Small restaurants and meal kitchens need help at the hob: picking up bowls and utensils, tipping ingredients into a pan, stirring. They want a seven-axis robot arm with its controller in the base, a camera at the wrist and a two-finger gripper. It stands in the worktop among steam and spattering fat, in air up to 45 °C, and is wiped with detergent after every shift. If the power fails, it must not fall onto the hob.

The support under the worktop has four M6 bolts and two 5 mm dowels on a 95 mm circle. The worktop's upper face lies 97.5 mm above it and has a 125 mm hole. Customers' tools use six M4 screws on a 49 mm circle, a 31.5 mm pilot, a 4 mm dowel and a six-pole M8 plug.

We expect to sell 1,000 arms a year and want each to cost less than €4,500 to make. The maker is a mid-sized robot builder with its own assembly hall. It buys from machinists, moulders, foundries, forges, sheet-metal shops, printing bureaus, electronics assemblers and catalogues.

| Need | Target or limit |
|---|---|
| Reach, shoulder axis to tool face | at least 550 mm |
| Payload at the tool face, gripper and camera included | 5 kg; 90 N for short peaks |
| Complete mass | at most 9.5 kg |
| Tool speed at full reach | at least 1.5 m/s |
| Return to a taught point | within ±0.5 mm |
| Sinking of the tool face when power fails at rest | at most 30 mm |
| Gripper | opens at least 55 mm, holds 0.8 kg |
| Camera tilt, set by hand | at least 20° each way |
| Supply | 24 V DC, 200 W on average |
| Protection | IP54 |
| Cables outside, worktop to tool flange | none |

# The design

**1. What the stretched arm asks of its joints**

I take 256 mm from shoulder to elbow, 210 mm to the wrist and 167 mm to the tool face: 633 mm. The payload weighs 49 N. I estimate 4.2 kg of arm beyond the shoulder.

| Joints | Steady load | With 90 N at the tool | Rated / peak |
|---|---|---|---|
| J2 | 49 × 0.633 + 13 = 44 N m | 70 N m | 60 / 120 N m |
| J3, J4 | 49 × 0.377 + 4 = 22 N m | 38 N m | 30 / 60 N m |
| J5, J6 | 49 × 0.167 + 0.7 = 9 N m | 16 N m | 10 / 28 N m |

J1 carries no weight about its axis. Its 60 N m turn about 2.5 kg m² at 24 rad/s². J7 has the small joint's 10 N m. It alone could hold 5 kg 200 mm off its axis, but J6 could not in every pose.

**2. Three sizes of one joint module**

Using the large module everywhere would simplify purchasing. Its reducer and motor weigh 647 g, against 427 g for the medium and 230 g for the small. That adds 3 × 417 + 2 × 220 = 1,690 g to an arm estimated at 8.4 kg, which breaks the mass limit. Seven sizes would multiply tools and spares. Three sizes, 70, 60 and 50 mm across, serve two, two and three joints.

Motors in the base with belts would lighten the arm, but every roll joint would twist the belts. Each joint therefore holds its own motor.

**3. No backlash at 633 mm**

A planetary reducer with 5 arcminutes of play moves the tool 0.9 mm at J2 alone. With J4 and J6 it is 1.7 mm, outside the 1 mm band. I choose strain wave reducers with crossed roller bearings, 100:1 in the large module and 80:1 in the others. At 3,000 rpm they turn J1 and J2 at 180°/s and the rest at 225°/s.

At 75% efficiency the motors give:
- large: 1.0 N m × 100 × 0.75 = 75 N m
- medium: 0.62 × 80 × 0.75 = 37 N m
- small: 0.23 × 80 × 0.75 = 14 N m

All exceed the ratings. The 70 N m case tilts J1's bearing with a couple of 70 / 0.061 = 1,150 N across its roller circle. The supplier must confirm that load.

**4. Wires through the middle**

Outside cables would collect fat and break the brief. A hollow output shaft runs back through each motor, with a nylon liner of 12, 9 or 7 mm bore. Power, a CAN pair, a brake permit wire (not through J7) and the camera's screened pair (at J7, three fine wires) twist along its length. One bus replaces separate motor cables to the base. Wire and fuse step down together, from AWG12 behind the 25 A main fuse to AWG30 behind 1 A at the tool.

**5. Catching the arm when power fails**

Seven friction brakes at a typical 8 W would take 56 W of the 200 W. I use a sprung pin that a 1 W solenoid withdraws. It drops between five spokes on the motor shaft.

A spring clamps the spoked wheel so that it slips in a shock, to spare the gear. The large one slips at about 1.3 N m, or 130 N m at the joint, well above the 70 N m load. At 70% efficiency in reverse, the gear bears 133 / 0.7 = 190 N m before that happens. This is above its 120 N m peak rating. The medium gear bears 69 / 0.7 = 99 N m against 60, the small one 36 / 0.7 = 51 N m against 28, so the supplier must confirm all three.

The price is some sinking before the pins meet a spoke. A pin that lands on a spoke must wait for the next gap, so a wheel can turn 72°. Stretched out, J2, J4 and J6 then add 8.0 + 5.9 + 2.6 = 16.5 mm; slipping adds up to half again, which makes 25 mm. With four spokes it would be 31 mm, over the limit. The fifth spoke costs time: at full speed the small module's pin has 2.4 ms to drop, where four would leave it 3.4 ms.

**6. Smooth shells with few visible screws**

The six link shells are hollow and curved. Milling them would waste most of the metal and could not reach inside; pressure die casting does not suit sand cores. Gravity die casting with a sand core suits 1,000 a year and the cost aim.

The wall is 3.3 mm of A356. The upper arm's neck is about 20 × 52 mm, with a section modulus near 1,500 mm³. J1's 120 N m peak gives 80 MPa before stress raisers. That is too close to as-cast yield, so the castings are heat treated to T6. A shock that makes J1's brake slip gives 190 / 1.5 = 127 MPa, and the castings are to be tested at that load. The 80 MPa can return at every hard start, so the neck's fatigue life has to be worked out too, and the neck thickened or J1's peak lowered if it falls short.

Radial screws hold the modules, and rubber bands in grooves seal over them. At J2, seven M3 screws share 120 / 0.035 N, or 490 N each. That is 97 MPa in shear even if the push fit carries nothing. Pitch joints add axial screws under a domed cap, and two dowels. FKM lips close the turning seams because FKM withstands fat.

**7. A base that passes the worktop**

The foot is 107 mm across and takes the given bolt pattern from below. Controller and sockets lie under the worktop. A 144 mm steel disc covers the hole; its 142 mm gasket laps the rim by 8.5 mm. With the arm in line with two opposite bolts, the 70 N m case pulls one of them with about 70 / 0.095 = 740 N.

**8. Camera and gripper**

The camera tilts between two cheeks. Arc slots stop it at 25° each way, and two screws clamp it. Its lead crosses a gap of 4 mm there, which a rubber sleeve round the cheeks covers. The edge of the tilting tongue rises 0.7 mm, and the sleeve leaves it 1 mm.

The gripper's parallel links keep its pads upright. A Tr4 × 1 lead screw locks itself, so the motor is off while gripping. With 50 N on the crosshead, the linkage gives at least 18 N at each pad before friction, too little for a greasy bowl. The motor therefore tightens with its peak of 90 N, which gives 32 N. Fully open, the pads stand 65.5 mm apart.

**9. Power and stopping**

J1 and J2 together draw 22.4 A at rated torque and full speed, inside the 25 A fuse. All seven would draw 43 A, so the controller must plan moves within the fuses. The permit wire alone feeds the brakes and wakes the gate drivers; a sinking arm cannot keep its own brakes open.

**Making**

- Base and shells: cast, heat treated, machined at the seats, painted.
- Module housings, camera ring and tool flange: turned and milled 6061.
- Output shafts: forged C45, then turned and drilled. Motor shafts: 7075, hard anodised where the seal runs.
- Brake discs, shields, panel, lid and brackets: laser cut.
- Caps and camera housing: moulded. Bands, seam seals, finger pads and the sleeve over the camera's lead: moulded FKM.
- Gripper halves and links: milled and hard anodised against pin wear.
- Bought: reducers, frameless motors, bearings, encoder rings, solenoids, camera, gripper motor, light curtain, connectors and screws.

**Assembly and service**

1. Bond the stator and rear bearing; build the motor shaft.
2. Fit the reducer, rear housing and brake, supporting the shaft's other end during pressing so that no force crosses the balls.
3. Pass the output shaft through; fit encoder, board and cover; run the module in.
4. Slip disc and gasket over the base. Fit J1, then controller, lid and panel.
5. Add shells and modules in turn, plugging each module in before it enters its shell. Fit each joint's screws and bands, and a pitch joint's cap, before the next module.
6. Fit the camera's mount and its sleeve, then camera, tool flange and gripper; set the zeros.

For service, two bands and their screws release a roll module; a pitch module needs one band with its screws and the screws under the cap taken out. The output shaft draws out to open the reducer. The camera lead parts at plugs that pass through the shafts.

**Check against the brief**

- Reach: met, 633 mm.
- Payload: 5 kg at the tool face and the 90 N peak are met by the joint torques; bearings and castings are to be tested. J6 has only 1 N m spare, so a full 5 kg must have its centre within about 20 mm of the face.
- Mass: 8.4 kg estimated; to be weighed.
- Speed: met, 3.14 rad/s × 0.633 m = 2.0 m/s.
- Return within ±0.5 mm: to be tested, including the encoder rings' effect on each other's sensors.
- Sinking: up to 25 mm calculated with slip and without gear friction, inside the 30 mm limit. The fall while the coils let go of the pins comes on top and has to be worked out; the whole is to be tested. Whether the pin catches at full speed is to be tested too.
- Gripper: opening met, 65.5 mm. The load is 8 N. With fat, at friction 0.2, 50 N on the crosshead would hold only 2 × 18 × 0.2 = 7 N and hot food could fall. The motor tightens with its peak of 90 N, or 32 N at each pad, which holds 2 × 32 × 0.2 = 13 N; greasy bowls are to be tested.
- Camera tilt: met, 25° each way.
- Supply: 24 V met; 200 W average to be tested.
- IP54: missed by the vented camera housing, the open gripper and the data sockets under the worktop. The camera housing must be closed, the gripper's motor and board sealed in, and sealed data sockets fitted; the closed camera's heat has to be worked out. The sealed arm is to be tested.
- Outside cables: met. The sleeve covers the camera's lead between the cheeks of its mount at every tilt. None runs along the arm. One short lead runs from the tool flange to the gripper.
- Mounting and tool patterns: met. The foot has four M6 threads and two 5 mm dowel holes on 95 mm, and the disc's gasket lies 97.5 mm above its underside. The tool flange has six evenly spaced M4 threads on 49 mm, a 31.5 mm pilot, a 4 mm dowel and a six-pole M8 socket. The 107 mm foot clears the worktop's hole; the stub aerial comes off while the base passes the 125 mm hole.
- Air at 45 °C, steam, spattering fat and detergent: to be tested. Fat can crack ABS and PC-ABS, so the plastics of the caps and the camera housing have to be checked first, and changed if they crack.
- Cost: not costed, so €4,500 isn't shown; parts and assembly have to be priced at 1,000 a year. The light curtain counts towards it. Three module sizes, cored castings and bought drives serve it.

Software alone limits the main joints' travel, so one fault could swing the arm into a cook. A second processor must watch the joint angles and speeds, and cut the permit wire in time for the arm to stop inside the space set for it in each kitchen. Its circuit and the arm's stopping distances have to be worked out. A light curtain comes with each arm: its two relay contacts open the stop socket's loops and halt the arm when a cook reaches in. How far off it stands follows from the stopping time, which is to be measured with the controller's processor failed too: the power then goes off only half a second after the loops open, and a hand at 2 m/s comes 1 m nearer in that time.

Two more risks stay open. The brake solenoid has little spare pull when warm: its pull in a hot joint has to be worked out, and a stronger one fitted if the pin could stick. The wires bend tightly in J1, J6 and behind J7, so their life needs a test.

The model that follows doesn't have the second processor or the sealing of camera, gripper and data sockets yet. Both hold up its release. The light curtain stands apart from the arm and isn't drawn.

design.py (build123d, millimetres) builds the pieces and their assembly, and ends with product, the parts list, where each made piece names the folder of its shop programs. Its other words: bodies: what moves as one, the first standing still; joins: how the copies of a body hold; joints: a tree, each at 0 in the pose drawn; stops: copies that meet at the end of a range; loops: pins that close a linkage; couples: gears, screws, belts and cables; order: each copy with the way it comes from, and how far; show: about six seconds of the product at work; stands: false if it is held, hung or bolted down; mounted: what a wall, door or bench holds; yearly: how many are made in a year; spec: the ratings, loads, sizes and flows of such a product; drives: what moves each axis; tools: tool points with their payload; harnesses: wires and cables with their ends, holds and runs, cut to length; tolerances: datums, sizes and fits that matter, by piece. Part 1 of 4:

FILE: design.py
"""Seven-axis kitchen arm with its controller in the base, a wrist camera and a two-finger gripper."""

import math
from collections import defaultdict, namedtuple
from functools import cache
from types import SimpleNamespace

from build123d import *


# ---------------------------------------------------------------- axes
SHOULDER_HEIGHT, UPPER_ARM, FOREARM, HAND = 240.5, 256, 210, 167
ROLL_SEAM = {1: 137, 3: 152, 5: 124, 7: 114.5}  # along the link that houses the joint
POSE = {1: -63, 2: -24, 3: 0, 4: 79, 5: 6, 6: 116, 7: -9}
TRAVEL = {1: 178, 2: 130, 3: 178, 4: 135, 5: 178, 6: 128, 7: 360}
SPEED = {1: 180, 2: 180, 3: 225, 4: 225, 5: 225, 6: 225, 7: 225}

# ---------------------------------------------------------------- screws and fits
PITCH = {1.6: 0.35, 2: 0.4, 2.5: 0.45, 3: 0.5, 4: 0.7, 6: 1, 7: 0.5, 8: 1, 12: 1, 16: 1}
CLEAR = {1.6: 1.8, 2: 2.3, 2.5: 2.8, 3: 3.4, 4: 4.5, 5: 5.5}
CAP_HEAD = {1.6: 3, 2: 3.8, 2.5: 4.5, 3: 5.5, 4: 7}
COUNTERBORE = {1.6: 3.5, 2: 4.3, 2.5: 5, 3: 6, 4: 8}
KEY_SIZE = {1.6: 1.5, 2: 1.5, 2.5: 2, 3: 2.5, 4: 3}
SUNK_HEAD, SUNK_BELOW = 2.24, 0.1  # ISO 10642 head in diameters; how far it lies under the face
SMALL_HEAD = {2: (3.8, 0.3), 2.5: (4.7, 0.4), 3: (5.5, 0.4)}  # ISO 14581 head of the screws under the bands: across, height of its rim
LEAD, SLIP, PRESS, SEAT, BOND = 0.3, 0.04, 0.03, 0.01, 0.06  # lead-in chamfer; play of a pilot; interference of a hub, of a bearing; glue gap
PILOT, DOWEL_ANGLES = 0.02, (67.5, 292.5)  # play of the pilots that centre a reducer; the dowels that clock a link on a pitch joint
RIM_PLAY = 0.01  # of a rim (js6, at its lower limit) in the H7 seat round it: a push fit, which the radial screws draw tight
SCREWS, GEAR_SCREWS = 8, 16  # in each circle of a shell, and on each side of a reducer; the black screws are class 12.9, and all in metal have a locking patch
PANEL_CORD, PANEL_GROOVE = 1, (1.25, 0.8)  # O-ring under a button, a socket or a cap's boss; width and depth of its groove

# ---------------------------------------------------------------- shells
WALL, SEAM_GAP, GROOVE, BAND_THICK, BAND_GRIP, BAND_SQUEEZE, BARREL_LIP = 3.3, 0.7, 0.5, 0.8, 0.4, 0.1, 2
LEDGE, CAP_FLAT, CAP_WALL, CAP_CROWN, CAP_SKIRT, CAP_LAP = 3, 1.5, 1.6, 5, 2.5, 2
CAP_SCREWS, CAP_SCREW, CAP_SCREW_INSET = 2, (1.6, 8), 5.5
CAP_BOSS, CAP_BOSS_FLOOR = 5.6, 5.4  # across; from its foot to the screw's head
CAP_PLAY, LID_CORD, LID_GROOVE = 0.5, 1.5, (2, 1.15)  # round the skirt; O-ring of the caps and the base lid, width and depth of its groove
SEAM_SEAT, SEAM_RELIEF, SEAM_LIP_PRESS = (1.5, 2), (3, 1.1), 0.3  # width and depth of the steps for a seam seal's heel and lip; how far the lip is bent
CHANNEL_HEIGHT, CHANNEL_LANES = 5.2, {"power": (-0.26, 2.6), "camera": (0.07, 3.6), "signals": (0.3, 1.7)}  # each lead's share across a cable channel, and its depth
CHANNEL_SQUEEZE, CAMERA_PAIR = 0.2, 1.3  # a channel grommet's oversize on each side; the screened pair across

# ---------------------------------------------------------------- joint modules
BALL, BALL_WIDTH, SEAL_WIDTH, WINDING, WINDING_GAP, SHIELD, FLEX_WALL = 1.2, 4, 3, 2.5, 0.5, 0.5, 0.4
CASE_FLANGE, EAR, LIP, LIP_RISE, RACE_GAP, HAT_SPIGOT = 3.5, 3.5, 1, 0.6, 0.3, (1.2, 1)
CORD, CORD_GROOVE, CORD_DEPTH = 0.8, 1, 0.65
WAVE_WALL, WAVE_THICK, WAVE_FREE, WAVE_GAP, SHOULDER, FLOAT = 1.2, 0.25, 1.5, 0.8, 0.8, 0.4  # the bearings' wave spring; wall behind a bearing; room beside a floating ring
FINE_PITCH, TUBE_THREAD, MAGNET_HUB, MAGNET_LIP, MAGNET_RECESS = 0.5, 2.4, 0.7, 0.8, 0.8
KEY, KEY_LENGTH, KEY_DEPTH = 3, 8, 1.8  # DIN 6885
WHEEL, WHEEL_SPOKES, WHEEL_SPOKE, LINING, HUB_FLANGE, CLIP_GROOVE, MAGNET = 1, 5, 5, 0.5, 0.6, 0.8, 1.4
OUTPUT_SENSOR, MOTOR_SENSOR, SENSOR_ROOM = 3.6, 8.6, 1.4  # the encoder chips outside the tube, where their ring's field turns in the board's plane; from the rings to the board
BRAKE_WASHER, HUB_FLAT, LINING_WEAR = 0.5, 0.45, 0.3
BOARD, BOARD_RELIEF, COVER_LEG, COVER_PLATE, LEAD_SLOT, COVER_WEB = 1.6, 2.2, 4.3, 1.2, 10, 2.4
SOLENOID, SOLENOID_LENGTH, SOLENOID_FOOT, BRAKE_PIN, BRAKE_PIN_OUT, BRAKE_STROKE = 8, 8.5, (5, 7), 3, 3.4, 2
TIE_SCREW, SHORT_TIE_SCREW, OUTPUT_SCREW, SEAL_GRIP, SLEEVE = (2, 20), (2, 12), 6, 0.09, 0.5
GROMMETS, GROMMET_LIP = {"Heavy": (5, 7), "Wide": (3, 7), "Middle": (2.2, 5), "Narrow": (1.3, 5)}, 0.8  # bore, hole
Inlet = namedtuple("Inlet", "plug amps x y pitch turn width length")  # a power plug that lies on its board: middle of its pins; its size when mated


def joint_size(**sizes):
    """One size of joint module. Its z runs from the output face to the rear, its x toward the link's neck.
    spring: outside, bore, thickness, free height, newtons. preload: waves and newtons of the bearings' spring. clip: shaft, groove, thickness, wall. rollers: size, pitch circle, z.
    amps: the motor's, rated and peak. draw: from the bus, at rated torque and full speed with 70% efficiency.
    fuses: before a next joint of this size (0: the fuse upstream protects it), and before a smaller one or the tool."""
    s = SimpleNamespace(**sizes)
    s.r, s.fixed_row = s.d / 2, s.output_row + s.row_pitch
    s.seam = s.output_row + s.row_pitch / 2
    s.lip = s.fixed_row - s.band / 2 - 0.5
    s.inner_end = 2 * s.rollers[2] - s.race_start
    s.case_face = s.race_end + s.hat
    s.floor = s.case_face + 2
    s.stack_start = s.floor + WINDING_GAP + WINDING
    s.stack_end = s.stack_start + s.stack
    s.shield = s.stack_end + WINDING + WINDING_GAP
    s.bell = s.shield + SHIELD
    s.case_end = s.bell + 1.5
    s.front_ball, s.rear_ball = s.floor - BALL_WIDTH, s.shield
    s.seal = s.front_ball - WAVE_GAP - SHOULDER - SEAL_WIDTH
    s.chamber = s.rear_ball + BALL_WIDTH + SHOULDER
    s.washer = s.chamber + 1.8
    s.wheel = s.washer + BRAKE_WASHER
    s.spring_seat = s.washer - (3 * s.spring[2] + s.spring[3]) / 4
    s.shaft_start, s.shaft_end = s.flange + 2, s.wheel + WHEEL + LINING + HUB_FLANGE
    s.nose, s.passage = s.shaft - 0.1, s.tube - 2
    s.board = s.shaft_end + MAGNET + SENSOR_ROOM
    s.tube_end, s.motor_magnet = s.board + BOARD - MAGNET_LIP, (s.tube + 13, s.tube + 16.6)
    s.rear_r, s.chamber_r, s.tie_circle = s.r - 0.3, s.r - 6, s.d - 5.6
    s.wheel_r, s.wheel_root, s.pin_r = s.r - 7.5, s.r - 11, s.r - 9.2
    s.cord_bore, s.leg = s.flex + 3, round(s.tie_circle / 2 / math.sqrt(2) - 2.7)
    s.groove_r, s.channel_end = s.shell / 2 - GROOVE, s.r + 10
    s.pitch_face = s.band_at + s.fixed_row
    s.pitch_seam = s.band_at + s.band / 2 + BARREL_LIP
    s.pigtail, s.phase_y, s.cover_top = s.r - 12, s.rear_r - 2.3, s.board + BOARD + COVER_LEG + COVER_PLATE
    s.plug_window, s.plug_end = s.inlet.x - s.inlet.width / 2 - 0.4, s.inlet.y + s.inlet.length
    return s


LARGE = joint_size(
    name="Large", d=70, shell=82, band=7, band_at=12.5, row_pitch=15, output_row=4.5, seat_end=27, radial=(3, 10), axial=(3, 10),
    flange=7, gear=20, ratio=100, flex=51.5, wave=7, rollers=(3, 61, 14), race_start=11, race_end=23.5, hat=2, ring_circle=62, case_circle=64,
    stator=55, stack=24, air=38, shaft=25, shaft_ball=(32, 6705), tube=15, tube_ball=(21, 6702),
    pad_screw=(4, 8), dowel=(4, 8), pad_circle=48, web=4, pad_end=44, cap=68, cap_turn=157.5, channel=14, power_bore=3.8, rated=60, peak=120, motor=1,
    spring=(46.5, 30.5, 0.6, 1.5, 140), clip=(30, 29, 0.64, 2.24), lining=38, preload=(5, 21),
    amps=(14, 24), draw=11.2, phase_wire=16, pad_hole=1.7, outlet_hole=2.6, grommet="Heavy", fuses=(0, 15),
    inlet=Inlet("XT60", 30, 17.4, -17, -7.2, 0, 15.6, 30.4), signal_plug=(29.8, 0))
MEDIUM = joint_size(
    name="Medium", d=60, shell=70, band=6, band_at=10, row_pitch=13, output_row=4, seat_end=23.5, radial=(2.5, 8), axial=(2.5, 8),
    flange=6.3, gear=17, ratio=80, flex=43.5, wave=6, rollers=(2.5, 52, 12.2), race_start=9.8, race_end=20, hat=1.5, ring_circle=53, case_circle=55,
    stator=47, stack=22, air=32, shaft=20, shaft_ball=(27, 6704), tube=12, tube_ball=(18, 6701),
    pad_screw=(3, 8), dowel=(4, 8), pad_circle=40, web=4.5, pad_end=38, cap=56, cap_turn=22.5, channel=12, power_bore=3.2, rated=30, peak=60, motor=0.62,
    spring=(34.6, 22.4, 0.5, 1.2, 118), clip=(22, 21.28, 0.53, 1.65), lining=28, preload=(4, 12),
    amps=(9, 15), draw=7, phase_wire=18, pad_hole=1.4, outlet_hole=1.8, grommet="Wide", fuses=(0, 10),
    inlet=Inlet("XT30", 15, 15, -14.2, 5, 0, 13.4, 23.2), signal_plug=(24.2, 4))
SMALL = joint_size(
    name="Small", d=50, shell=58, band=5, band_at=6.5, row_pitch=11, output_row=4, seat_end=21, radial=(2, 6), axial=(2, 8),
    flange=6, gear=14, ratio=80, flex=36, wave=5.5, rollers=(2, 43, 10.8), race_start=8.8, race_end=18.5, hat=1.5, ring_circle=44.4, case_circle=46,
    stator=38, stack=15, air=25, shaft=17, shaft_ball=(23, 6703), tube=10, tube_ball=(15, 6700),
    pad_screw=(2.5, 6), dowel=(3, 6), pad_circle=32, web=3, pad_end=32, cap=46, cap_turn=22.5, channel=8, power_bore=2.5, rated=10, peak=28, motor=0.23,
    spring=(27.7, 20.4, 0.4, 0.9, 81), clip=(20, 19.28, 0.53, 1.65), lining=21, preload=(4, 19),
    amps=(3.3, 7), draw=2.3, phase_wire=24, pad_hole=0.8, outlet_hole=1.2, grommet="Middle", fuses=(8, 1),
    inlet=Inlet("JST VH 2", 10, 12.4, -10.9, 3.96, 180, 8, 20.5), signal_plug=(20.4, -4))
MODULE = {1: LARGE, 2: LARGE, 3: MEDIUM, 4: MEDIUM, 5: SMALL, 6: SMALL, 7: SMALL}

# ---------------------------------------------------------------- base
DISC, DISC_THICK, WORKTOP = 144, 1.5, 97.5
DISC_GASKET = (81.2, 142, 1)  # bore, across, thickness; it grips the neck and beds the disc on the worktop
FOOT, FOOT_THICK, FOOT_CIRCLE, FOOT_BOLT, FOOT_DOWEL = 107, 12, 95, 6, 5  # four M6 bolts and two dowels from below
BASE_OUTER, BASE_INNER = (44.1, 42.7), (38.5, 36.4)  # radii below and above
LID, LID_THICK, LID_CIRCLE, LID_EAR = 84, 2, 86, 9
PORT_FACE, PORT_WIDTH, PORT_TOP, PORT_WINDOW, PORT_MIDDLE = 48, 55, 75, (44, 56, 7), 42
GASKET, GASKET_SEAT, GASKET_LAP = 1.5, 1, 3  # foam behind the port panel: as cut, depth and width of its rebate
PANEL, PANEL_THICK, PANEL_SCREWS = (54, 65), 2, (48.4, 59)
CONTROLLER, CONTROLLER_BACK, CONTROLLER_HOLES, STANDOFF = (41, 76), -29, ((-16.5, -22), (16.5, -22), (-16.5, 18), (16.5, 18)), 18
PANEL_PARTS = {"Power socket": (-9.5, 59, 16), "Stop socket": (12, 41, 12), "Power button": (12, 59, 12)}  # x, z, thread
Bulkhead = namedtuple("Bulkhead", "thread pitch flat wall nose")  # a socket that goes through its wall from inside; a flat clocks it, and its nut is outside
AERIAL_AT, AERIAL, AERIAL_SOCKET = (-15.5, 42.5), (10, 30, 4.5), Bulkhead(6.35, 0.706, 2.75, PANEL_THICK, 9)  # x, z; across, length, depth of its thread; SMA, 1/4-36
RESISTOR, RESISTOR_Y, RESISTOR_EAR, RESISTOR_HOLES = (60, 30, 7), -2, (8, 1.5), 53  # the braking resistor on the lid; length and thickness of its ears
JACK_PEGS = (11.4, 38.85, 3.25)  # RJ45: apart, y, across
BOARD_PORTS = {"network": (-10.5, 6.9, 16, 13.4), "usb": (8, 1.7, 9, 3.2)}  # x, over the board, width, height
PORT_CUTS = {"network": (16.8, 14.2), "usb": (13.2, 7.4)}  # the second takes a USB-C plug's overmould, 12.35 x 6.5

# ---------------------------------------------------------------- tool end; z runs outward from the tool face
CAMERA_RING, RING_BORE, FLANGE_BORE, FLANGE_FLOOR = 22.5, 34, 43, 4
TOOL_CIRCLE, TOOL_SCREW, TOOL_PILOT, TOOL_PILOT_DEPTH = 49, (4, 10), 31.5, 1.5
BUTTON_AT, BUTTON_ANGLE, BUTTON_FLAT, BUTTON_BOSS, SOCKET_FLAT, PORT_THREAD, SPOT_FACE = -12, 60, 27.8, 3, 27, 9.5, 16
TOOL_SOCKET, SOCKET_POCKET = Bulkhead(8, 1, 3.5, 3, 7), (17.4, 6, 3.2)  # M8 as IEC 61076-2-104; the pocket behind it: width, depth past its axis, corner
TOOL_DOWEL, TOOL_DOWEL_ANGLE, TOOL_DOWEL_OUT = (4, 8), 75, 3  # on the screws' circle, as ISO 9409-1
TOOL_BOARD, TOOL_BOARD_CIRCLE = 42.6, 37.6
LUG_FLAT, LUG_END, LUG_WIDTH, LUG_BACK, LUG_HEIGHT, LUG_BASE, LUG_CHEEK = 26, 51, 26, -43.5, 13, 5, 3
LUG_SCREWS, LUG_CORNER, TONGUE_START, CAMERA_WAY = 6, 4, 35, 5.5
LUG_SLEEVE = (1, 1, 4, 0.2)  # rubber round the lug: wall, room for the tilting tongue, width beside the cheeks, squeeze
BRACKET_START, BRACKET_SCREWS = 55, (59, 69)  # from the tool axis
TILT, TILT_PIVOT, TILT_ARM = 25, 38, 7.5  # the camera's tilt each way, its pivot from the tool axis, radius of the clamp's slot
CAMERA_AT, CAMERA_BACK, CAMERA_FRONT, CAMERA_DEPTH, CAMERA_WALL, CAMERA_LID = 93, (30, 100, 12), (25, 92, 9.5), 36, 1.8, 2
CAMERA_BEZEL = (4.5, 0.35)  # height, step
CAMERA_BODY, CAMERA_HOLES, CAMERA_POST, CAMERA_BOSS, CAMERA_WINDOW = (18, 74, 22), 45, 11, 42, (14, 68)
CAMERA_GLASS, BUSH_BORE = (18, 72, 1), 1.8
POST_FLATS, POST_STUD, POST_THREAD = 5.5, 6, 7  # the camera's M3 standoffs
VENT_FIELD, VENT_SPAN, VENT_ROW = (58, 20), 47, 5.6
VENT_ROWS = ((7, 4.6, 1.6, 55), (13, 4.2, 1.2, 55), (7, 4.6, 1.6, -55))  # slots, their length, width and slant
ADAPTER, ADAPTER_THICK, ADAPTER_FLOOR, ADAPTER_NOTCHES = 57, 6, 2, (30, 120, 180, 240, 330)  # the screws keep off the flange's buttons and socket
TENON, TENON_CORNER, TENON_WELL = (19.5, 35.8, 7), 2, (13, 16, 3.5)  # it stands in the gripper's case; the well takes the motor's tail: width, length, corner
TENON_SCREW, TENON_SCREWS_AT = (2.5, 8), (6, 10)  # x and z in the gripper's narrow sides

# ---------------------------------------------------------------- gripper; y, z of one side
GRIPPER_THICK, GRIPPER_CHEEK, GRIPPER_EDGE = 26, 3, 0.5
GRIPPER_OUTLINE = ((21, ADAPTER_THICK, 0), (21, 69, 14), (46, 75.5, 6), (44, 84.5, 4), (21, 96, 20), (0, 98, 60))
GRIPPER_ROOM = ((18, 0, 0), (18, 44, 3.5), (11, 44, 0), (11, 52, 0), (18, 52, 3.5), (18, 66, 4), (25, 73.5, 4), (34, 76, 4), (52, 76, 0),
                (52, 104, 0), (13, 104, 0), (13, 91.5, 0))
INNER_PIVOT, OUTER_PIVOT, LINK, LINK_OPEN, LINK_SHUT = (29.5, 82.5), (39, 80), 40, 19, -30
PIN, LINK_R, LINK_WIDTH, FORK, FORK_DEPTH, FORK_ROOT, FINGER_THICK, RUN = 4, 3.4, 19.6, 12.2, 26, 3, 12, 0.1
LEVER_ANGLE, LEVER_SLOT, LEVER_THICK = 6, (29, 40.8), 4
BLADE, PAD = (37, 4, 129, 147), (20, 8.5, 131, 149)  # middle, thickness, from, to; width, thickness, from, to
BULKHEAD, BULKHEAD_AT, CROSSHEAD, TRUNNION = (19.8, 30, 3), 46.5, (10, 11.2), 11.2
NUT, NUT_FLANGE, NUT_SEAT = (7, 7.5), (8, 2), 3  # its mounting thread and that thread's length; its flange's flats and thickness; the crosshead's flat
GEAR_MOTOR, MOTOR_LEAD_AT, MOTOR_HOLES, LEAD_SCREW = (10, 12, 37), 30.5, 9, (4, 44)  # N30 with encoder
GRIPPER_SOCKET, PLUG_TURN, CASE_SCREWS, WASHER = 27, -35, (6, 94.4), 0.5
PIN_PRESS, PIN_SLIP = 0.02, 0.02
GRIPPER_BOARD, GRIPPER_BOARD_HOLES = (33, 29, 28), ((13, 11), (-13, -11))  # width, length, z of its middle

# ---------------------------------------------------------------- electrics
VOLTS, TOOL_AMPS, MAIN_FUSE, CHOPPER_FUSE = 24, 0.5, 25, 5
BUS_AMPS = [MAIN_FUSE]  # what fuse, wire and plug bear without end, behind the controller and each joint
for j, s in MODULE.items():
    BUS_AMPS.append(s.fuses[MODULE.get(j + 1) is not s] or BUS_AMPS[-1])
BUS_WIRE, BUS_GROMMET = [12, 12, 16, 16, 18, 20, 20, 30], {12: "Heavy", 16: "Wide", 18: "Wide", 20: "Middle", 30: "Narrow"}  # AWG
POWER, CAN, USB_NETS = ["+24V", "GND"], ["CAN_H", "CAN_L"], ["CAM_P", "CAM_N", "SCREEN"]
SIGNALS, CAMERA_NETS = [*CAN, "PERMIT"], [*USB_NETS, "SCREEN", "CAM_5V"]
STOP_NETS, SWITCH_NETS, RESISTOR_NETS = ["FEED_A", "STOP_A", "FEED_B", "STOP_B"], ["LOGIC", "ON", "GND"], ["DUMP", "BURN"]
TOOL_NETS, GRIP_MOTOR_NETS = [*POWER, "RS485_A", "RS485_B", "TOOL_IN", "TOOL_OUT"], ["M1", "M2", "+3V3", "GND", "ENC_A", "ENC_B"]
BRAKE_PADS_Y, PHASE_PITCH = 10, 3.2
CONTROLLER_PLUGS = {"J1": (-15.6, -6.4), "J2": (1, -24), "J3": (8, 22.5), "J4": (16.4, -5), "J5": (16.4, 8), "J8": (17.6, 42), "J9": (4.6, 29.5), "J10": (-10.2, -21.6)}
TOOL_PLUGS = {"J1": (0, -10), "J2": (0, 10), "J3": (0, 0), "J4": (-10, 0), "J5": (-4, 11.5), "J6": (-4, -11.5), "J7": (-10, 0)}
GRIPPER_PLUGS = {"J1": (11.3, -11), "J2": (-12, -3)}


def power_pins(plug, plus="+24V"):
    """An XT plug has its minus on pin 1."""
    return ["GND", plus] if plug.startswith("XT") else [plus, "GND"]


def outlet_nets(s):
    return ["TO_SAME" if s.fuses[0] else "+24V", "GND", "TO_SMALLER"]


def button_nets(colour):
    return [colour, "GND", "+24V", f"{colour}_LAMP"]


# ---------------------------------------------------------------- features
Bore = namedtuple("Bore", "at along d depth thread sink rim", defaults=(0, 0, 0))
UP, DOWN = (0, 0, 1), (0, 0, -1)
ON_BASE = (Align.CENTER, Align.CENTER, Align.MIN)


def polar(r, angle, z=0.0):
    return r * math.cos(math.radians(angle)), r * math.sin(math.radians(angle)), z


def angles(count, start=0.0):
    return [start + 360 * k / count for k in range(count)]


BETWEEN = angles(GEAR_SCREWS, 180 / GEAR_SCREWS)
DIAGONALS = angles(4, 45)


def chamfered(points):
    """Corners (r, z) of a turned profile; a third number chamfers that corner."""
    corners = []
    for k, (r, z, *size) in enumerate(points):
        if not size:
            corners.append((r, z))
        for other in (points[k - 1], points[(k + 1) % len(points)]) if size else ():
            share = size[0] / math.dist((r, z), other[:2])
            corners.append((r + (other[0] - r) * share, z + (other[1] - z) * share))
    return corners


def section(points, plane=Plane.XZ):
    with BuildSketch(plane) as sketch:
        with BuildLine():
            Polyline(*chamfered(points), close=True)
        make_face()
    return sketch.sketch


def ring(bore, d, start, end):
    return section([(bore / 2, start), (d / 2, start), (d / 2, end), (bore / 2, end)])


def rounded(points, plane=Plane.XY):
    """An outline through corners (x, y, radius)."""
    with BuildSketch(plane) as sketch:
        with BuildLine():
            Polyline(*[p[:2] for p in points], close=True)
        make_face()
        for x, y, radius in points:
            if radius:
                fillet(sketch.vertices().sort_by_distance((x, y, 0))[0], radius)
    return sketch.sketch


def both_sides(points):
    return [*points, *((-x, y, r) for x, y, r in points[::-1] if x)]


def tapped(at, along, size, length):
    """A blind tapped hole, drilled two pitches deeper than its thread."""
    return Bore(at, along, round(size - PITCH[size], 2), length + 2 * PITCH[size], (size, length))


def sunk(at, along, size, depth):
    return Bore(at, along, CLEAR[size], depth, sink=round(SUNK_HEAD * size + 2 * SUNK_BELOW, 2))


def moved(place, bores):
    frame = Plane(place)
    return [b._replace(at=tuple(frame.from_local_coords(b.at)), along=tuple(frame.from_local_coords(b.along) - frame.origin)) for b in bores]


def drill(bores):
    """Cuts plain, countersunk and tapped holes in the part that is being built."""
    tools = []
    for b in bores:
        r = b.d / 2
        if b.thread:
            mouth = [(b.thread[0] / 2, 0), (b.thread[0] / 2, b.thread[1]), (r, b.thread[1])]
        elif b.rim:
            mouth = [(b.sink / 2, 0), (b.sink / 2, b.rim), (r, b.rim + b.sink / 2 - r)]
        else:
            mouth = [(b.sink / 2, 0), (r, b.sink / 2 - r)] if b.sink else [(r, 0)]
        shape = Face(Wire.make_polygon([(x, 0, z) for x, z in [(0, 0), *mouth, (r, b.depth), (0, b.depth)]]))
        tools.append(Plane(b.at, z_dir=b.along) * Solid.revolve(shape, 360, Axis.Z))
    add(tools, mode=Mode.SUBTRACT)


def notches(inner, width, turns, z):
    """Slots that run outward from a round end, the deepest point at the radius inner."""
    with BuildSketch(Plane.XY.offset(z)) as sketch:
        for a in turns:
            with Locations(polar(inner + 10, a)):
                SlotOverall(20, width, rotation=a)
    return sketch.sketch


def window(x0, x1, y0, y1, radius, z=0.0):
    with BuildSketch(Plane.XY.offset(z)) as sketch:
        with Locations(((x0 + x1) / 2, (y0 + y1) / 2)):
            RectangleRounded(x1 - x0, y1 - y0, radius) if radius else Rectangle(x1 - x0, y1 - y0)
    return sketch.sketch


# ---------------------------------------------------------------- link shells
# A shell is a stem along z that flows into a barrel along y. Its origin lies on the pitch axis.
# Stem rows: z, back y, front y, half width in x, length over which that corner is eased.
# Barrel: radius, y of the open mouth, y of the closed end, crown of that end, its lean toward the stem, rim radius, blend into the stem.
Form = namedtuple("Form", "link rows start throat radius mouth end crown lean rim blend")
LENGTH_TO_PITCH = {1: SHOULDER_HEIGHT, 3: UPPER_ARM, 5: FOREARM, 7: HAND}


def barrel_form(link, rows, throat, end, crown, lean, rim, blend):
    """A shell that stands on a roll joint and houses a pitch joint."""
    roll, pitch = MODULE[link], MODULE[link + 1]
    start = ROLL_SEAM[link] - LENGTH_TO_PITCH[link] + (roll.row_pitch + roll.band) / 2
    return Form(link, rows, start, throat, pitch.shell / 2, pitch.band_at - pitch.band / 2, end, crown, lean, rim, blend)


def tube_form(link, rows, rim, blend):
    """A shell that hangs on a pitch joint and houses a roll joint."""
    pitch, roll = MODULE[link], MODULE[link + 1]
    start = ROLL_SEAM[link + 1] - (roll.row_pitch + roll.band) / 2
    return Form(link, rows, start, pitch.shell / 2 + 2, pitch.shell / 2, pitch.pitch_seam + SEAM_GAP / 2, pitch.pad_end, 1, 0, rim, blend)


FORMS = {
    "shoulder": barrel_form(1, ((-110, -41, 41, 41, 1), (-78, -41, 41, 41, 11), (-63, -45, -4, 28, 13), (-30, -60, -8, 30, 14), (0, -58, -8, 28, 1)),
                            throat=-51, end=-69, crown=11, lean=4, rim=6, blend=20),
    "upper arm": tube_form(2, ((0, 23, 41, 30, 1), (50, 21, 41, 26, 11), (85, -35, 35, 35, 13), (160, -35, 35, 35, 1)), rim=16, blend=18),
    "elbow": barrel_form(3, ((-110, -35, 35, 35, 1), (-86, -35, 35, 35, 7), (-58, -44, 0, 25, 22), (-25, -57, -8, 26, 14), (0, -55, -8, 25, 1)),
                         throat=-43, end=-65, crown=9, lean=4, rim=6, blend=18),
    "forearm": tube_form(4, ((0, 19, 35, 25, 1), (43, 18, 35, 21, 10), (66, -29, 29, 29, 10), (130, -29, 29, 29, 1)), rim=15, blend=16),
    "wrist": barrel_form(5, ((-90, -29, 29, 29, 1), (-64, -29, 29, 29, 9), (-47, -35, -4, 20, 13), (-22, -48, -8, 22, 10), (0, -47, -8, 21, 1)),
                         throat=-37, end=-56, crown=7, lean=3, rim=6, blend=15),
    "hand": tube_form(6, ((0, 15, 30, 21, 1), (38, 13, 30, 19, 10), (54, -29, 29, 29, 8), (120, -29, 29, 29, 1)), rim=12, blend=14),
}
SECTIONS, SPOKES = 56, 28


def ramp(t, ease):
    """The greater of t and 0, with the corner eased."""
    return max(t, 0) + max(ease - abs(t), 0) ** 3 / (6 * ease * ease)


def outside(form, x, y, z):
    """How far a point lies outside a shell's skin."""
    def stem(z):
        rows, sizes, slopes = form.rows, list(form.rows[0][1:4]), (0, 0, 0)
        for a, b in zip(rows, rows[1:]):
            rise, run = [(b[k] - a[k]) / (b[0] - a[0]) for k in (1, 2, 3)], ramp(z - a[0], a[4])
            sizes, slopes = [s + (new - old) * run for s, new, old in zip(sizes, rise, slopes)], rise
        back, front, half = sizes
        u, v = x / half, (2 * y - back - front) / (front - back) + 1e-9
        return (math.hypot(u, v) - 1) * math.hypot(u, v) / math.hypot(u / half, 2 * v / (front - back))

    way, r = math.copysign(1, form.end), math.hypot(x, z)
    neck = max(stem(z) / math.hypot(1, (stem(z + 1) - stem(z - 1)) / 2), -way * z - 10)
    dome = way * (y - form.end) + (form.crown * r * r + form.lean * max(way * z, 0) ** 2) / form.radius ** 2
    barrel = dome + ramp(r - form.radius - dome, form.rim)
    blend = form.blend * math.tanh(1.5 * abs(y - form.mouth) / form.blend) * math.tanh(max(way * z, 0) / 15) + 1e-3
    return barrel - ramp(barrel - neck, blend)


@cache
def section_points(name):
    """A shell's half sections as points with their normals: square to the stem, then fanning round the throat to the barrel's mouth."""
    form, sections = FORMS[name], []
    way, straight = math.copysign(1, form.end), abs(form.start - form.throat)
    turn_at, middle = straight / (straight + 1.3 * form.radius + 0.7 * abs(form.end - form.mouth)), -way * form.mouth
    for k in range(SECTIONS):
        t = k / (SECTIONS - 1)
        fan = ramp(t - turn_at, 0.12)
        z, tilt = form.start - way * straight * (t - fan) / turn_at, math.pi / 2 * fan / (1 - turn_at)

        def point(u, v):
            return u, form.mouth + way * (middle + v) * math.cos(tilt), z - way * (middle + v) * math.sin(tilt)

        def reach(u, v):
            near, step = 0.0, 1.5 / math.hypot(u, v)
            while (depth := outside(form, *point((near + step) * u, (near + step) * v))) < 0:
                near += max(step, -0.4 * depth * step)
            for _ in range(12):
                step /= 2
                near += step * (outside(form, *point((near + step) * u, (near + step) * v)) < 0)
            return near

        middle += (reach(0, 1) - reach(0, -1)) / 2
        wide, long, half = reach(1, 0), reach(0, 1), []
        for a in (math.pi * n / SPOKES for n in range(SPOKES + 1)):
            u, v = wide * math.sin(a), -long * math.cos(a)
            s = reach(u, v)
            x, y, h = point(s * u, s * v)
            normal = Vector(*(outside(form, x + i, y + j, h + m) - outside(form, x - i, y - j, h - m) for i, j, m in ((0.5, 0, 0), (0, 0.5, 0), (0, 0, 0.5))))
            half.append((Vector(x, y, h), normal.normalized()))
        sections.append(half)
    return sections


@cache
def skin(name, wall=0.0):
    """A shell's outer body between its band grooves or, with a wall, the room inside it."""
    ribs = []
    for k, section in enumerate(section_points(name)):
        level = Vector(0, k == SECTIONS - 1, k == 0)
        points = [p - (n - level * n.dot(level)) * wall for p, n in section]
        across = [Vector((8 * points[1].X - points[2].X) / 6, 0, 0), Vector((points[-3].X - 8 * points[-2].X) / 6, 0, 0)]
        ribs.append(Edge.make_spline(points, across, parameters=list(range(SPOKES + 1)), scale=False))
    half = Shell.make_loft([Wire([rib]) for rib in ribs]).face()
    ends = [Face(Wire([rib, rib.mirror(Plane.YZ)])) for rib in (ribs[0], ribs[-1])]
    return Solid(Shell([half, half.mirror(Plane.YZ), *ends]))


def module_place(joint, on_output=False):
    """Where a joint's module stands in the link that houses it, or in the link that it turns."""
    s = MODULE[joint]
    if joint % 2 == 0:
        return Plane((0, s.pitch_face, 0), x_dir=DOWN, z_dir=(0, -1, 0)).location
    return Plane((0, 0, ROLL_SEAM[joint] + s.seam - on_output * LENGTH_TO_PITCH[joint]), x_dir=(0, 1, 0), z_dir=DOWN).location


def turned(points, place=Location()):
    return place * Solid.revolve(Face(Wire.make_polygon([(r, 0, z) for r, z in chamfered(points)])), 360, Axis.Z)


def mouth_at(joint, on_output=False):
    """How far behind the module's output face a shell ends."""
    s = MODULE[joint]
    return (s.seam if joint % 2 else s.pitch_face - s.pitch_seam) + (-SEAM_GAP if on_output else SEAM_GAP) / 2


def collar(joint, on_output=False):
    """The end of a shell: the groove for the band, and the lip beside the seam."""
    s, mouth = MODULE[joint], mouth_at(joint, on_output)
    row, way = (s.output_row, 1) if on_output else (s.fixed_row, -1)
    far, near = row - way * (s.band / 2 + 1), row + way * s.band / 2
    return [(0, far), (s.groove_r, far), (s.groove_r, near), (s.shell / 2, near), (s.shell / 2, mouth), (0, mouth)]


def seal_seat(s, mouth, way=1):
    """The counterbore for a seam seal, from the seat's wall to the mouth. way: +1 if the mouth faces toward +z."""
    (heel, floor), (lip, step) = ((s.r + width, mouth - way * depth) for width, depth in (SEAM_SEAT, SEAM_RELIEF))
    return [(s.r, floor, LEAD), (heel, floor), (heel, step), (lip, step), (lip, mouth)]


def seat(joint, on_output=False):
    """The bore that takes a module's output flange and the seam seal, or its bearing's outer ring and that ring's lip."""
    s, mouth = MODULE[joint], mouth_at(joint, on_output)
    if on_output:
        return [(0, 0), (s.r, 0), *seal_seat(s, mouth)[:-1], (s.r + SEAM_RELIEF[0], mouth + LEAD), (0, mouth + LEAD)]
    step, wide = s.lip + LIP, s.r + LIP_RISE + 0.2
    return [(0, mouth - LEAD), (wide + 2 * LEAD, mouth - LEAD), (wide, mouth + LEAD), (wide, step), (s.r, step), (s.r, s.seat_end + 4), (0, s.seat_end + 4)]


def seat_wall(joint, on_output=False):
    """The thicker wall that is cast round a seat, with the ledge that an output flange stops on."""
    s, outer = MODULE[joint], MODULE[joint].shell / 2 - 1
    if on_output:
        return [(s.r - LEDGE, s.seam), (s.r - LEDGE, -2.5), (outer, -6), (outer, s.seam)]
    return [(s.r - 1, 0), (s.r - 1, s.seat_end - 1), (outer, s.seat_end + outer - s.r), (outer, 0)]


def band_screws(s, row, barrel=False):
    """Their seats leave the band an unbroken land of 0.5 or more on both sides. A barrel has none on its neck's side, where no driver reaches."""
    head, rim = SMALL_HEAD[s.radial[0]]
    return [Bore(polar(s.groove_r, a, row), polar(-1, a), CLEAR[s.radial[0]], s.groove_r - s.r + 1, sink=round(head + 2 * SUNK_BELOW, 1), rim=rim) for a in angles(SCREWS)[barrel:]]


def pad_screws(s):
    """The eighth place of the circle is the cable channel."""
    return [Bore(polar(s.pad_circle / 2, a, -s.web), UP, CLEAR[s.pad_screw[0]], s.web) for a in angles(SCREWS) if a != 180]


def pad_dowels(s):
    return [Bore(polar(s.pad_circle / 2, a, -s.web), UP, s.dowel[0] + PIN_SLIP, s.web) for a in DOWEL_ANGLES]


def cap_screws(s):
    return [tapped(polar(s.cap / 2 - CAP_SCREW_INSET, a, -s.web), UP, CAP_SCREW[0], s.web + 1) for a in angles(CAP_SCREWS, s.cap_turn)]


def cap_seat(s):
    return s.pitch_face - s.pad_end + CAP_FLAT


def cap_skirt(s):
    return s.cap / 2 - CAP_LAP - CAP_PLAY


def shell_screws(name):
    link = FORMS[name].link
    held, housed = MODULE[link], MODULE[link + 1]
    bores = moved(module_place(link + 1), band_screws(housed, housed.fixed_row, link % 2))
    return bores + (moved(module_place(link, True), band_screws(held, held.output_row)) if link % 2 else [])


@cache
def shell_outside(name):
    link = FORMS[name].link
    with BuildPart() as body:
        add(skin(name))
        add(turned(collar(link + 1), module_place(link + 1)))
        if link % 2:
            add(turned(collar(link, True), module_place(link, True)))
    return body.part


@cache
def shell_room(name):
    """What the sand core leaves hollow"""
    link = FORMS[name].link
    s, place = MODULE[link], module_place(link, True)
    with BuildPart() as room:
        add(skin(name, WALL))
        add(turned(seat_wall(link + 1), module_place(link + 1)), mode=Mode.SUBTRACT)
        if link % 2:
            add(turned(seat_wall(link, True), place), mode=Mode.SUBTRACT)
        else:
            add(turned([(0, -20), (s.r + 3.6, -20), (s.r + 3.6, 20), (0, 20)], place), mode=Mode.SUBTRACT)
            with BuildSketch(Plane.XY):
                with Locations((0, s.pitch_face + 2.4)):
                    RectangleRounded(s.channel, 5.6, 0.3)
            extrude(amount=s.channel_end)
            add(turned([(0, -6), (s.tube / 2 + 4, -6), (s.tube / 2 + 4, 2), (0, 2)], place))
    return room.part


def make_shell(name):
    link = FORMS[name].link
    s, place = MODULE[link], module_place(link, True)
    outer, room = shell_outside(name), shell_room(name)
    with BuildPart() as shell:
        add(outer)
        add(turned(seat(link + 1), module_place(link + 1)), mode=Mode.SUBTRACT)
        add(turned(seat(link, True), place), mode=Mode.SUBTRACT)
        if link % 2 == 0:
            well, flat, gland = s.cap / 2 - CAP_LAP, cap_seat(s), cap_skirt(s) + LID_GROOVE[1]
            add(turned([(0, -s.web), (well, -s.web), (well, flat + LID_GROOVE[0]), (gland, flat + LID_GROOVE[0]), (gland, flat, LEAD),
                        (s.shell, flat), (s.shell, flat - 5), (0, flat - 5)], place), mode=Mode.SUBTRACT)
            drill(moved(place, pad_screws(s) + pad_dowels(s) + cap_screws(s)))
        drill(shell_screws(name))
        add(room, mode=Mode.SUBTRACT)
    return shell.part


def make_band(s):
    """It presses on the floor and on both flanks of its groove."""
    with BuildPart() as band:
        revolve(ring(2 * (s.groove_r - BAND_GRIP), 2 * (s.groove_r + BAND_THICK), -s.band / 2 - BAND_SQUEEZE, s.band / 2 + BAND_SQUEEZE))
    return band.part


def seam_seal_profile(s):
    """A heel that is pressed into the turning shell, and a lip that flares outward and rubs, greased, on the other shell's face"""
    bore, heel, tip = s.r + 0.1, s.r + SEAM_SEAT[0] + SEAL_GRIP / 2, SEAM_SEAT[1] + SEAM_GAP + SEAM_LIP_PRESS
    root, edge = SEAM_SEAT[1] - SEAM_RELIEF[1], s.r + SEAM_RELIEF[0] - 0.2
    return [(bore, 0), (heel, 0), (heel, root + 0.1), (edge, tip - 0.65), (edge - 0.5, tip), (edge - 0.75, tip), (bore, root)]


def make_seam_seal(s):
    with BuildPart() as seal:
        revolve(section(seam_seal_profile(s)))
    return seal.part


def channel_block(s):
    start = s.cap / 2 - CAP_LAP - 1
    with BuildPart() as block:
        with BuildSketch(Plane.YZ.offset(-start)):
            with Locations((0, -CHANNEL_HEIGHT / 2)):
                RectangleRounded(s.channel + 2 * CHANNEL_SQUEEZE, CHANNEL_HEIGHT + 2 * CHANNEL_SQUEEZE, 1.5)
        extrude(amount=start - s.channel_end)
    return block.part


def make_channel_grommet(s):
    """Pushed into its channel, it grips the three leads where they pass under the output flange's seat. It is slit to each bore; the slits aren't drawn"""
    block, bores = channel_block(s), {"power": s.power_bore, "camera": CAMERA_PAIR - 0.1, "signals": GROMMETS["Narrow"][0] + 0.1}
    with BuildPart() as grommet:
        add(block)
        drill([Bore((0, share * s.channel, -depth), OUTWARD, bores[kind], s.channel_end) for kind, (share, depth) in CHANNEL_LANES.items()])
    return grommet.part


def cap_dome(s, inset=0.0):
    """The cap's outer form or, inset by its wall, the room under it. The cap sits on z = 0."""
    r, skirt = s.cap / 2, cap_skirt(s)
    sphere = (r * r + (CAP_CROWN - 1) ** 2) / (2 * (CAP_CROWN - 1))
    crown = lambda x: (x, CAP_CROWN - sphere + math.sqrt((sphere - inset) ** 2 - x * x))
    edge = skirt - inset - 0.1 if inset else r - 0.05
    rim = [(skirt - inset + 0.05, -CAP_SKIRT)] if inset else [(r, 0), (skirt, 0), (skirt - 0.05, -CAP_SKIRT)]
    with BuildPart() as dome:
        with BuildSketch(Plane.XZ):
            with BuildLine():
                ThreePointArc(crown(0), crown(edge / 2), crown(edge))
                Polyline(crown(edge), *rim, (0, -CAP_SKIRT), crown(0))
            make_face()
        revolve()
    return dome.part


def cap_boss_depth(s):
    return -cap_seat(s) - s.web


def cap_screw_places(s):
    return [Pos(b.at[0], -b.at[1]) for b in cap_screws(s)]


def cap_wells(s):
    """The seats that sink the screws' heads just under the dome."""
    foot, hole, wide = -cap_boss_depth(s), CLEAR[CAP_SCREW[0]] / 2, COUNTERBORE[CAP_SCREW[0]] / 2
    floor = foot + CAP_BOSS_FLOOR
    well = [(0, foot), (hole, foot), (hole + 0.08, floor), (wide, floor), (wide + 0.1, CAP_CROWN), (0, CAP_CROWN)]
    return [turned(well, place) for place in cap_screw_places(s)]


def make_cap(s):
    dome, room = cap_dome(s), cap_dome(s, CAP_WALL)
    foot, gland = -cap_boss_depth(s), CAP_SCREW[0] / 2 + PANEL_GROOVE[0]
    boss = [(0, foot + PANEL_GROOVE[1]), (gland, foot + PANEL_GROOVE[1]), (gland + 0.05, foot), (CAP_BOSS / 2, foot), (CAP_BOSS / 2 + 0.15, CAP_CROWN), (0, CAP_CROWN)]
    with BuildPart() as above:
        Cylinder(s.cap, 2 * CAP_CROWN, align=ON_BASE)
        add(dome, mode=Mode.SUBTRACT)
    with BuildPart() as cap:
        add(dome)
        add(room, mode=Mode.SUBTRACT)
        add([turned(boss, place) for place in cap_screw_places(s)])
        add(above.part, mode=Mode.SUBTRACT)
        add(cap_wells(s), mode=Mode.SUBTRACT)
    return cap.part


# ---------------------------------------------------------------- base
PORT = Plane((0, PORT_FACE, PORT_MIDDLE), x_dir=(-1, 0, 0), z_dir=(0, 1, 0))
BASE_TOP, BOARD_TOP = ROLL_SEAM[1] + LARGE.seam, LID_THICK + STANDOFF + BOARD
LID_RING = 2 * (BASE_INNER[0] + LID_GROOVE[0] - LID_CORD)
GASKET_REBATE = PORT_WINDOW[0] + 2 * GASKET_LAP, PORT_WINDOW[1] + 2 * GASKET_LAP, PORT_WINDOW[2] + GASKET_LAP

def base_profile():
    s, top, gland = LARGE, ROLL_SEAM[1] - SEAM_GAP / 2, BASE_INNER[0] + LID_GROOVE[0]
    row, step, wide = BASE_TOP - s.fixed_row, BASE_TOP - s.lip - LIP, s.r + LIP_RISE + 0.2
    return [(LID / 2, 0, LEAD), (FOOT / 2, 0), (FOOT / 2, FOOT_THICK), (BASE_OUTER[0], FOOT_THICK, LEAD), (BASE_OUTER[1], WORKTOP), (s.shell / 2, WORKTOP),
            (s.shell / 2, row - s.band / 2), (s.groove_r, row - s.band / 2), (s.groove_r, row + s.band / 2), (s.shell / 2, row + s.band / 2), (s.shell / 2, top),
            (wide, top, LEAD), (wide, step), (s.r, step), (s.r, BASE_TOP - s.seat_end), (BASE_INNER[1], BASE_TOP - s.seat_end - 2),
            (BASE_INNER[0], LID_THICK + LID_GROOVE[1]), (gland, LID_THICK + LID_GROOVE[1]), (gland, LID_THICK), (LID / 2, LID_THICK)]


def port_boss(stock=0.0):
    with BuildPart() as boss:
        loft([window(-half, half, 20, PORT_FACE + stock * front, 1, z) for half, front, z in ((PORT_WIDTH / 2 + 1.3, 2.3, -1), (PORT_WIDTH / 2, 1, PORT_TOP))])
    return boss.part


def panel_screw_places():
    return [(x * PANEL_SCREWS[0] / 2, y * PANEL_SCREWS[1] / 2, 0) for x in (-1, 1) for y in (-1, 1)]


def foot_bolts():
    return [tapped(polar(FOOT_CIRCLE / 2, a), UP, FOOT_BOLT, FOOT_THICK + 2 * PITCH[FOOT_BOLT]) for a in DIAGONALS]


def foot_dowels():
    return [Bore(polar(FOOT_CIRCLE / 2, a), UP, FOOT_DOWEL, FOOT_THICK) for a in angles(2, 22.5)]


def lid_threads():
    return [tapped(polar(LID_CIRCLE / 2, a, LID_THICK), UP, 2.5, 7) for a in angles(4)]


def lid_outline(play=0.0):
    with BuildSketch() as sketch:
        Circle(LID / 2 - play)
        for turn in (0, 90):
            SlotCenterToCenter(LID_CIRCLE, LID_EAR - 2 * play, rotation=turn)
    return sketch.sketch


def port_holes():
    return moved(PORT.location, [tapped(at, DOWN, 2.5, 5) for at in panel_screw_places()])


def base_band_screws():
    return moved(module_place(1), band_screws(LARGE, LARGE.fixed_row))


def make_base_housing():
    boss, profile = port_boss(1), base_profile()
    with BuildPart() as base:
        add(boss)
        split(bisect_by=Plane.XY)
        Cylinder(BASE_INNER[0] + 1, PORT_TOP, align=ON_BASE, mode=Mode.SUBTRACT)
        Cylinder(LID / 2 + 1, FOOT_THICK / 2, align=ON_BASE, mode=Mode.SUBTRACT)
        revolve(section(profile))
        split(bisect_by=PORT, keep=Keep.BOTTOM)
        with BuildSketch(PORT):
            RectangleRounded(*PORT_WINDOW)
        extrude(amount=-20, mode=Mode.SUBTRACT)
        with BuildSketch(PORT):
            RectangleRounded(*GASKET_REBATE)
        extrude(amount=-GASKET_SEAT, mode=Mode.SUBTRACT)
        extrude(lid_outline(), LID_THICK, mode=Mode.SUBTRACT)
        drill(foot_bolts() + foot_dowels() + lid_threads() + port_holes() + base_band_screws())
    return base.part


def lid_holes():
    return ([sunk(polar(LID_CIRCLE / 2, a), UP, 2.5, LID_THICK) for a in angles(4)]
            + [sunk((x, y, 0), UP, 2.5, LID_THICK) for x, y in CONTROLLER_HOLES])


def resistor_holes():
    return [sunk((way * RESISTOR_HOLES / 2, RESISTOR_Y, 0), UP, 2.5, LID_THICK) for way in (1, -1)]


def make_base_lid(drilled=True):
    with BuildPart() as lid:
        extrude(lid_outline(0.2), LID_THICK)
        if drilled:
            drill(lid_holes() + resistor_holes())
    return lid.part


def make_braking_resistor():
    length, width, height = RESISTOR
    with BuildPart() as resistor:
        with BuildSketch():
            RectangleRounded(length, width, 2)
            with GridLocations(RESISTOR_HOLES, 0, 2, 1):
                Circle(CLEAR[2.5] / 2, mode=Mode.SUBTRACT)
        extrude(amount=RESISTOR_EAR[1])
        Box(length - 2 * RESISTOR_EAR[0], width, height, align=ON_BASE)
    return resistor.part


def keyed_hole(socket, play=0.05):
    """The hole for a bulkhead socket; its flat faces +x."""
    with BuildSketch() as sketch:
        Circle(socket.thread / 2 + play)
        split(bisect_by=Plane.YZ.offset(socket.flat + play), keep=Keep.BOTTOM)
    return sketch.sketch


def make_port_panel():
    with BuildPart() as panel:
        with BuildSketch():
            RectangleRounded(*PANEL, 2)
            with Locations(*panel_screw_places()):
                Circle(CLEAR[2.5] / 2, mode=Mode.SUBTRACT)
            for x, z, thread in PANEL_PARTS.values():
                with Locations((-x, z - PORT_MIDDLE)):
                    Circle(thread / 2 + 0.15, mode=Mode.SUBTRACT)
            for name, (x, over, *_) in BOARD_PORTS.items():
                with Locations((-x, BOARD_TOP + over - PORT_MIDDLE)):
                    RectangleRounded(*PORT_CUTS[name], 0.6, mode=Mode.SUBTRACT)
            add(Pos(-AERIAL_AT[0], AERIAL_AT[1] - PORT_MIDDLE) * keyed_hole(AERIAL_SOCKET, 0.1), mode=Mode.SUBTRACT)
        extrude(amount=PANEL_THICK)
    return panel.part


def make_panel_gasket():
    """It sticks to the panel's back, seals its rim, closes round the board's two sockets, and leaves room for the nuts."""
    width, height, corner = GASKET_REBATE
    half, top = PORT_WINDOW[0] / 2, PORT_WINDOW[1] / 2
    with BuildPart() as gasket:
        with BuildSketch():
            RectangleRounded(width - 0.4, height - 0.4, corner - 0.2)
            for x, over, *size in BOARD_PORTS.values():
                with Locations((-x, BOARD_TOP + over - PORT_MIDDLE)):
                    RectangleRounded(*size, 0.5, mode=Mode.SUBTRACT)
        extrude(amount=GASKET)
        extrude(rounded([(half, top, 7), (-half, top, 7), (-half, -9.2, 7), (-2, -9.2, 2), (-2, -4.6, 2), (half, -4.6, 5)]), GASKET, dir=UP, mode=Mode.SUBTRACT)
    return gasket.part


def make_controller_board():
    with BuildPart() as board:
        extrude(window(-CONTROLLER[0] / 2, CONTROLLER[0] / 2, CONTROLLER_BACK, CONTROLLER_BACK + CONTROLLER[1], 2), BOARD)
        drill([Bore((x, y, 0), UP, 2.7, BOARD) for x, y in CONTROLLER_HOLES])
        drill([Bore((BOARD_PORTS["network"][0] + way * JACK_PEGS[0] / 2, JACK_PEGS[1], 0), UP, JACK_PEGS[2], BOARD) for way in (1, -1)])
    return board.part


def make_worktop_disc():
    with BuildPart() as disc:
        revolve(ring(LARGE.shell + 0.6, DISC, 0, DISC_THICK))
    return disc.part


# ---------------------------------------------------------------- joint module: made pieces
def cord_circle(s):
    return s.cord_bore + CORD


def radial_grip(s):
    """How deep a band's screws reach into the module."""
    return s.radial[1] + SUNK_BELOW - (s.groove_r - s.r)


def head_room(s):
    """How deep the output screws' heads lie, so that their tips end inside the rigid ring."""
    return s.race_start - 2 * RACE_GAP - OUTPUT_SCREW


def output_shaft_profile(s):
    """The tube floats in its two bearings. With the flange's screws out and the encoder ring unscrewed, it draws out and opens the reducer."""
    end, r, pilot, tube = s.tube_end, s.r - RIM_PLAY / 2, s.flex / 2 + 0.05 - PILOT / 2, (s.tube - PILOT) / 2
    return [(0, 0), (r, 0, LEAD), (r, s.flange, 0.2), (pilot, s.flange), (pilot, s.flange + 0.6), (s.tube / 2 + 0.7, s.flange + 0.6),
            (s.tube / 2 + 0.7, s.shaft_start - FLOAT), (tube, s.shaft_start - FLOAT), (tube, end, LEAD), (0, end)]


def output_face_holes(s):
    """At a friction of 0.12 the reducer's screws hold 226, 130 or 66 N m; a load that makes the brake slip gives 190, 98 or 51."""
    size, length = s.pad_screw
    return ([Bore(polar(s.ring_circle / 2, a), UP, CLEAR[s.axial[0]], s.flange) for a in BETWEEN]
            + [tapped(polar(s.pad_circle / 2, a), UP, size, length - s.web + 1.5 * PITCH[size]) for a in angles(SCREWS)])


def output_counterbores(s):
    return [Bore(polar(s.ring_circle / 2, a), UP, COUNTERBORE[s.axial[0]], head_room(s)) for a in BETWEEN]


def output_dowels(s):
    d, length = s.dowel
    return [Bore(polar(s.pad_circle / 2, a), UP, d - PIN_PRESS, length / 2 + 0.8) for a in DOWEL_ANGLES]


def wire_passage(s, rear=False):
    """It is drilled from both ends."""
    return [Bore((0, 0, s.tube_end * rear), DOWN if rear else UP, s.passage, s.tube_end / 2 + 0.3)]


def rim_holes(s, z):
    return [tapped(polar(s.r, a, z), polar(-1, a), s.radial[0], radial_grip(s) + 0.8) for a in angles(SCREWS)]


def make_output_shaft(s):
    with BuildPart() as shaft:
        revolve(section(output_shaft_profile(s)))
        drill(output_face_holes(s) + output_dowels(s) + wire_passage(s) + rim_holes(s, s.output_row))
        drill(output_counterbores(s) + wire_passage(s, rear=True))
    return shaft.part


def make_wire_sleeve(s):
    """It lines the output shaft and reaches through the board, so that the wires twist together over its whole length and touch no edge."""
    r, bore, end = (s.passage - BOND) / 2, s.passage / 2 - SLEEVE, s.board + BOARD + 0.5
    with BuildPart() as sleeve:
        revolve(section([(bore, 0, 0.25), (r, 0), (r, end), (bore, end, 0.25)]))
    return sleeve.part


def motor_shaft_profile(s):
    """The nose, on which the seal runs, is hard anodised and lies under the bearing's seat, so that the bearing passes it freely.
    The front bearing is pressed on by its inner ring; the rear one slides on, and the brake hub clamps it.
    The inner bearings are bonded in after the hubs are pressed on, which close their recesses by up to 0.03."""
    tight, r, nose, recess, bore = (s.shaft + SEAT) / 2, (s.shaft - SEAT) / 2, s.nose / 2, (s.tube_ball[0] + BOND) / 2, s.tube / 2 + 0.5
    front, rear, collar_r = s.shaft_start + BALL_WIDTH, s.shaft_end - BALL_WIDTH, s.shaft / 2 + 0.9
    return [(recess, s.shaft_start, 0.2), (nose, s.shaft_start, LEAD), (nose, s.front_ball - 0.5), (tight, s.front_ball), (tight, s.floor),
            (collar_r, s.floor), (collar_r, s.stack_start), (r, s.stack_start),
            (r, s.shaft_end, LEAD), (recess, s.shaft_end, 0.2), (recess, rear), (recess - 0.8, rear), (recess - 0.8, rear - 0.5), (bore, rear - 0.5),
            (bore, front + 0.5), (recess - 0.8, front + 0.5), (recess - 0.8, front), (recess, front)]


def key_plane(s):
    return Plane((s.shaft / 2 - KEY_DEPTH, 0, s.stack_start + s.stack / 2), x_dir=UP, z_dir=(1, 0, 0))


def make_motor_shaft(s):
    with BuildPart() as shaft:
        revolve(section(motor_shaft_profile(s)))
        with BuildSketch(key_plane(s)):
            SlotOverall(KEY_LENGTH + 0.2, KEY)
        extrude(amount=KEY, mode=Mode.SUBTRACT)
    return shaft.part


def motor_housing_profile(s):
    """The front bearing's outer ring slides in its seat, on a wave spring."""
    ball, bore, nose, pilot = (s.shaft_ball[0] + SEAT) / 2, s.stator / 2, s.seal, s.flex / 2 + 1 - PILOT / 2
    ledge, spring = ball - WAVE_WALL - 0.3, s.front_ball - WAVE_GAP
    return [(ball, nose, LEAD), (ball + 2, nose, LEAD), (ball + 2, s.case_face - 0.7), (pilot, s.case_face - 0.7), (pilot, s.case_face), (s.rear_r, s.case_face),
            (s.rear_r, s.case_face + CASE_FLANGE), (bore + 1.5, s.case_face + CASE_FLANGE), (bore + 1.5, s.case_end - EAR), (s.rear_r, s.case_end - EAR), (s.rear_r, s.case_end),
            (bore + 0.6, s.case_end, LEAD), (bore + 0.6, s.shield), (bore, s.shield), (bore, s.stack_start), (bore - 1, s.stack_start), (bore - 1, s.floor),
            (ball, s.floor, LEAD), (ball, spring), (ledge, spring), (ledge, nose + SEAL_WIDTH), (ball, nose + SEAL_WIDTH)]


def case_holes(s):
    return [Bore(polar(s.case_circle / 2, a, s.case_face), UP, CLEAR[s.axial[0]], CASE_FLANGE) for a in BETWEEN]


def ear_holes(s):
    return [tapped(polar(s.tie_circle / 2, a, s.case_end), DOWN, TIE_SCREW[0], EAR + 1) for a in DIAGONALS]


def key_ways(s):
    """Notches in the rear flange that let the reducer's screws and their key pass."""
    width = CAP_HEAD[s.axial[0]] + 0.3
    return notches((s.case_circle - width) / 2, width, BETWEEN, s.case_end)


def lead_notch(s, inner, z):
    return window(-LEAD_SLOT / 2, LEAD_SLOT / 2, inner, s.r + 6, 1.6, z)


def make_motor_housing(s):
    with BuildPart() as housing:
        revolve(section(motor_housing_profile(s)))
        revolve(ring(cord_circle(s) - CORD_GROOVE, cord_circle(s) + CORD_GROOVE, s.case_face, s.case_face + CORD_DEPTH), mode=Mode.SUBTRACT)
        extrude(key_ways(s), -EAR, mode=Mode.SUBTRACT)
        extrude(lead_notch(s, s.stator / 2 - 4, s.case_end), s.stack_end - 1 - s.case_end, mode=Mode.SUBTRACT)
        drill(case_holes(s) + ear_holes(s))
    return housing.part


def rear_housing_profile(s):
    """The bearing that locates the shaft is bonded into it on the bench."""
    ball, pilot, boss = (s.shaft_ball[0] + PILOT) / 2, s.stator / 2 + 0.6 - PILOT / 2, s.shaft_ball[0] / 2 + 1.2
    return [(ball, s.rear_ball, LEAD), (boss, s.rear_ball), (boss, s.bell), (pilot, s.bell, LEAD), (pilot, s.case_end), (s.rear_r, s.case_end), (s.rear_r, s.board),
            (s.chamber_r, s.board), (s.chamber_r, s.chamber), (ball - 0.6, s.chamber), (ball - 0.6, s.chamber - SHOULDER), (ball, s.chamber - SHOULDER)]


def tie_holes(s, z, depth):
    """The first screw lies under the board, out of the power plug's way. The others also hold board and cover."""
    return [Bore(polar(s.tie_circle / 2, a, z), DOWN, CLEAR[TIE_SCREW[0]], depth) for a in DIAGONALS]


def solenoid_holes(s):
    return [tapped((-s.pin_r - SOLENOID_FOOT[0], way * SOLENOID_FOOT[1], s.board), DOWN, 2, 5.2) for way in (1, -1)]
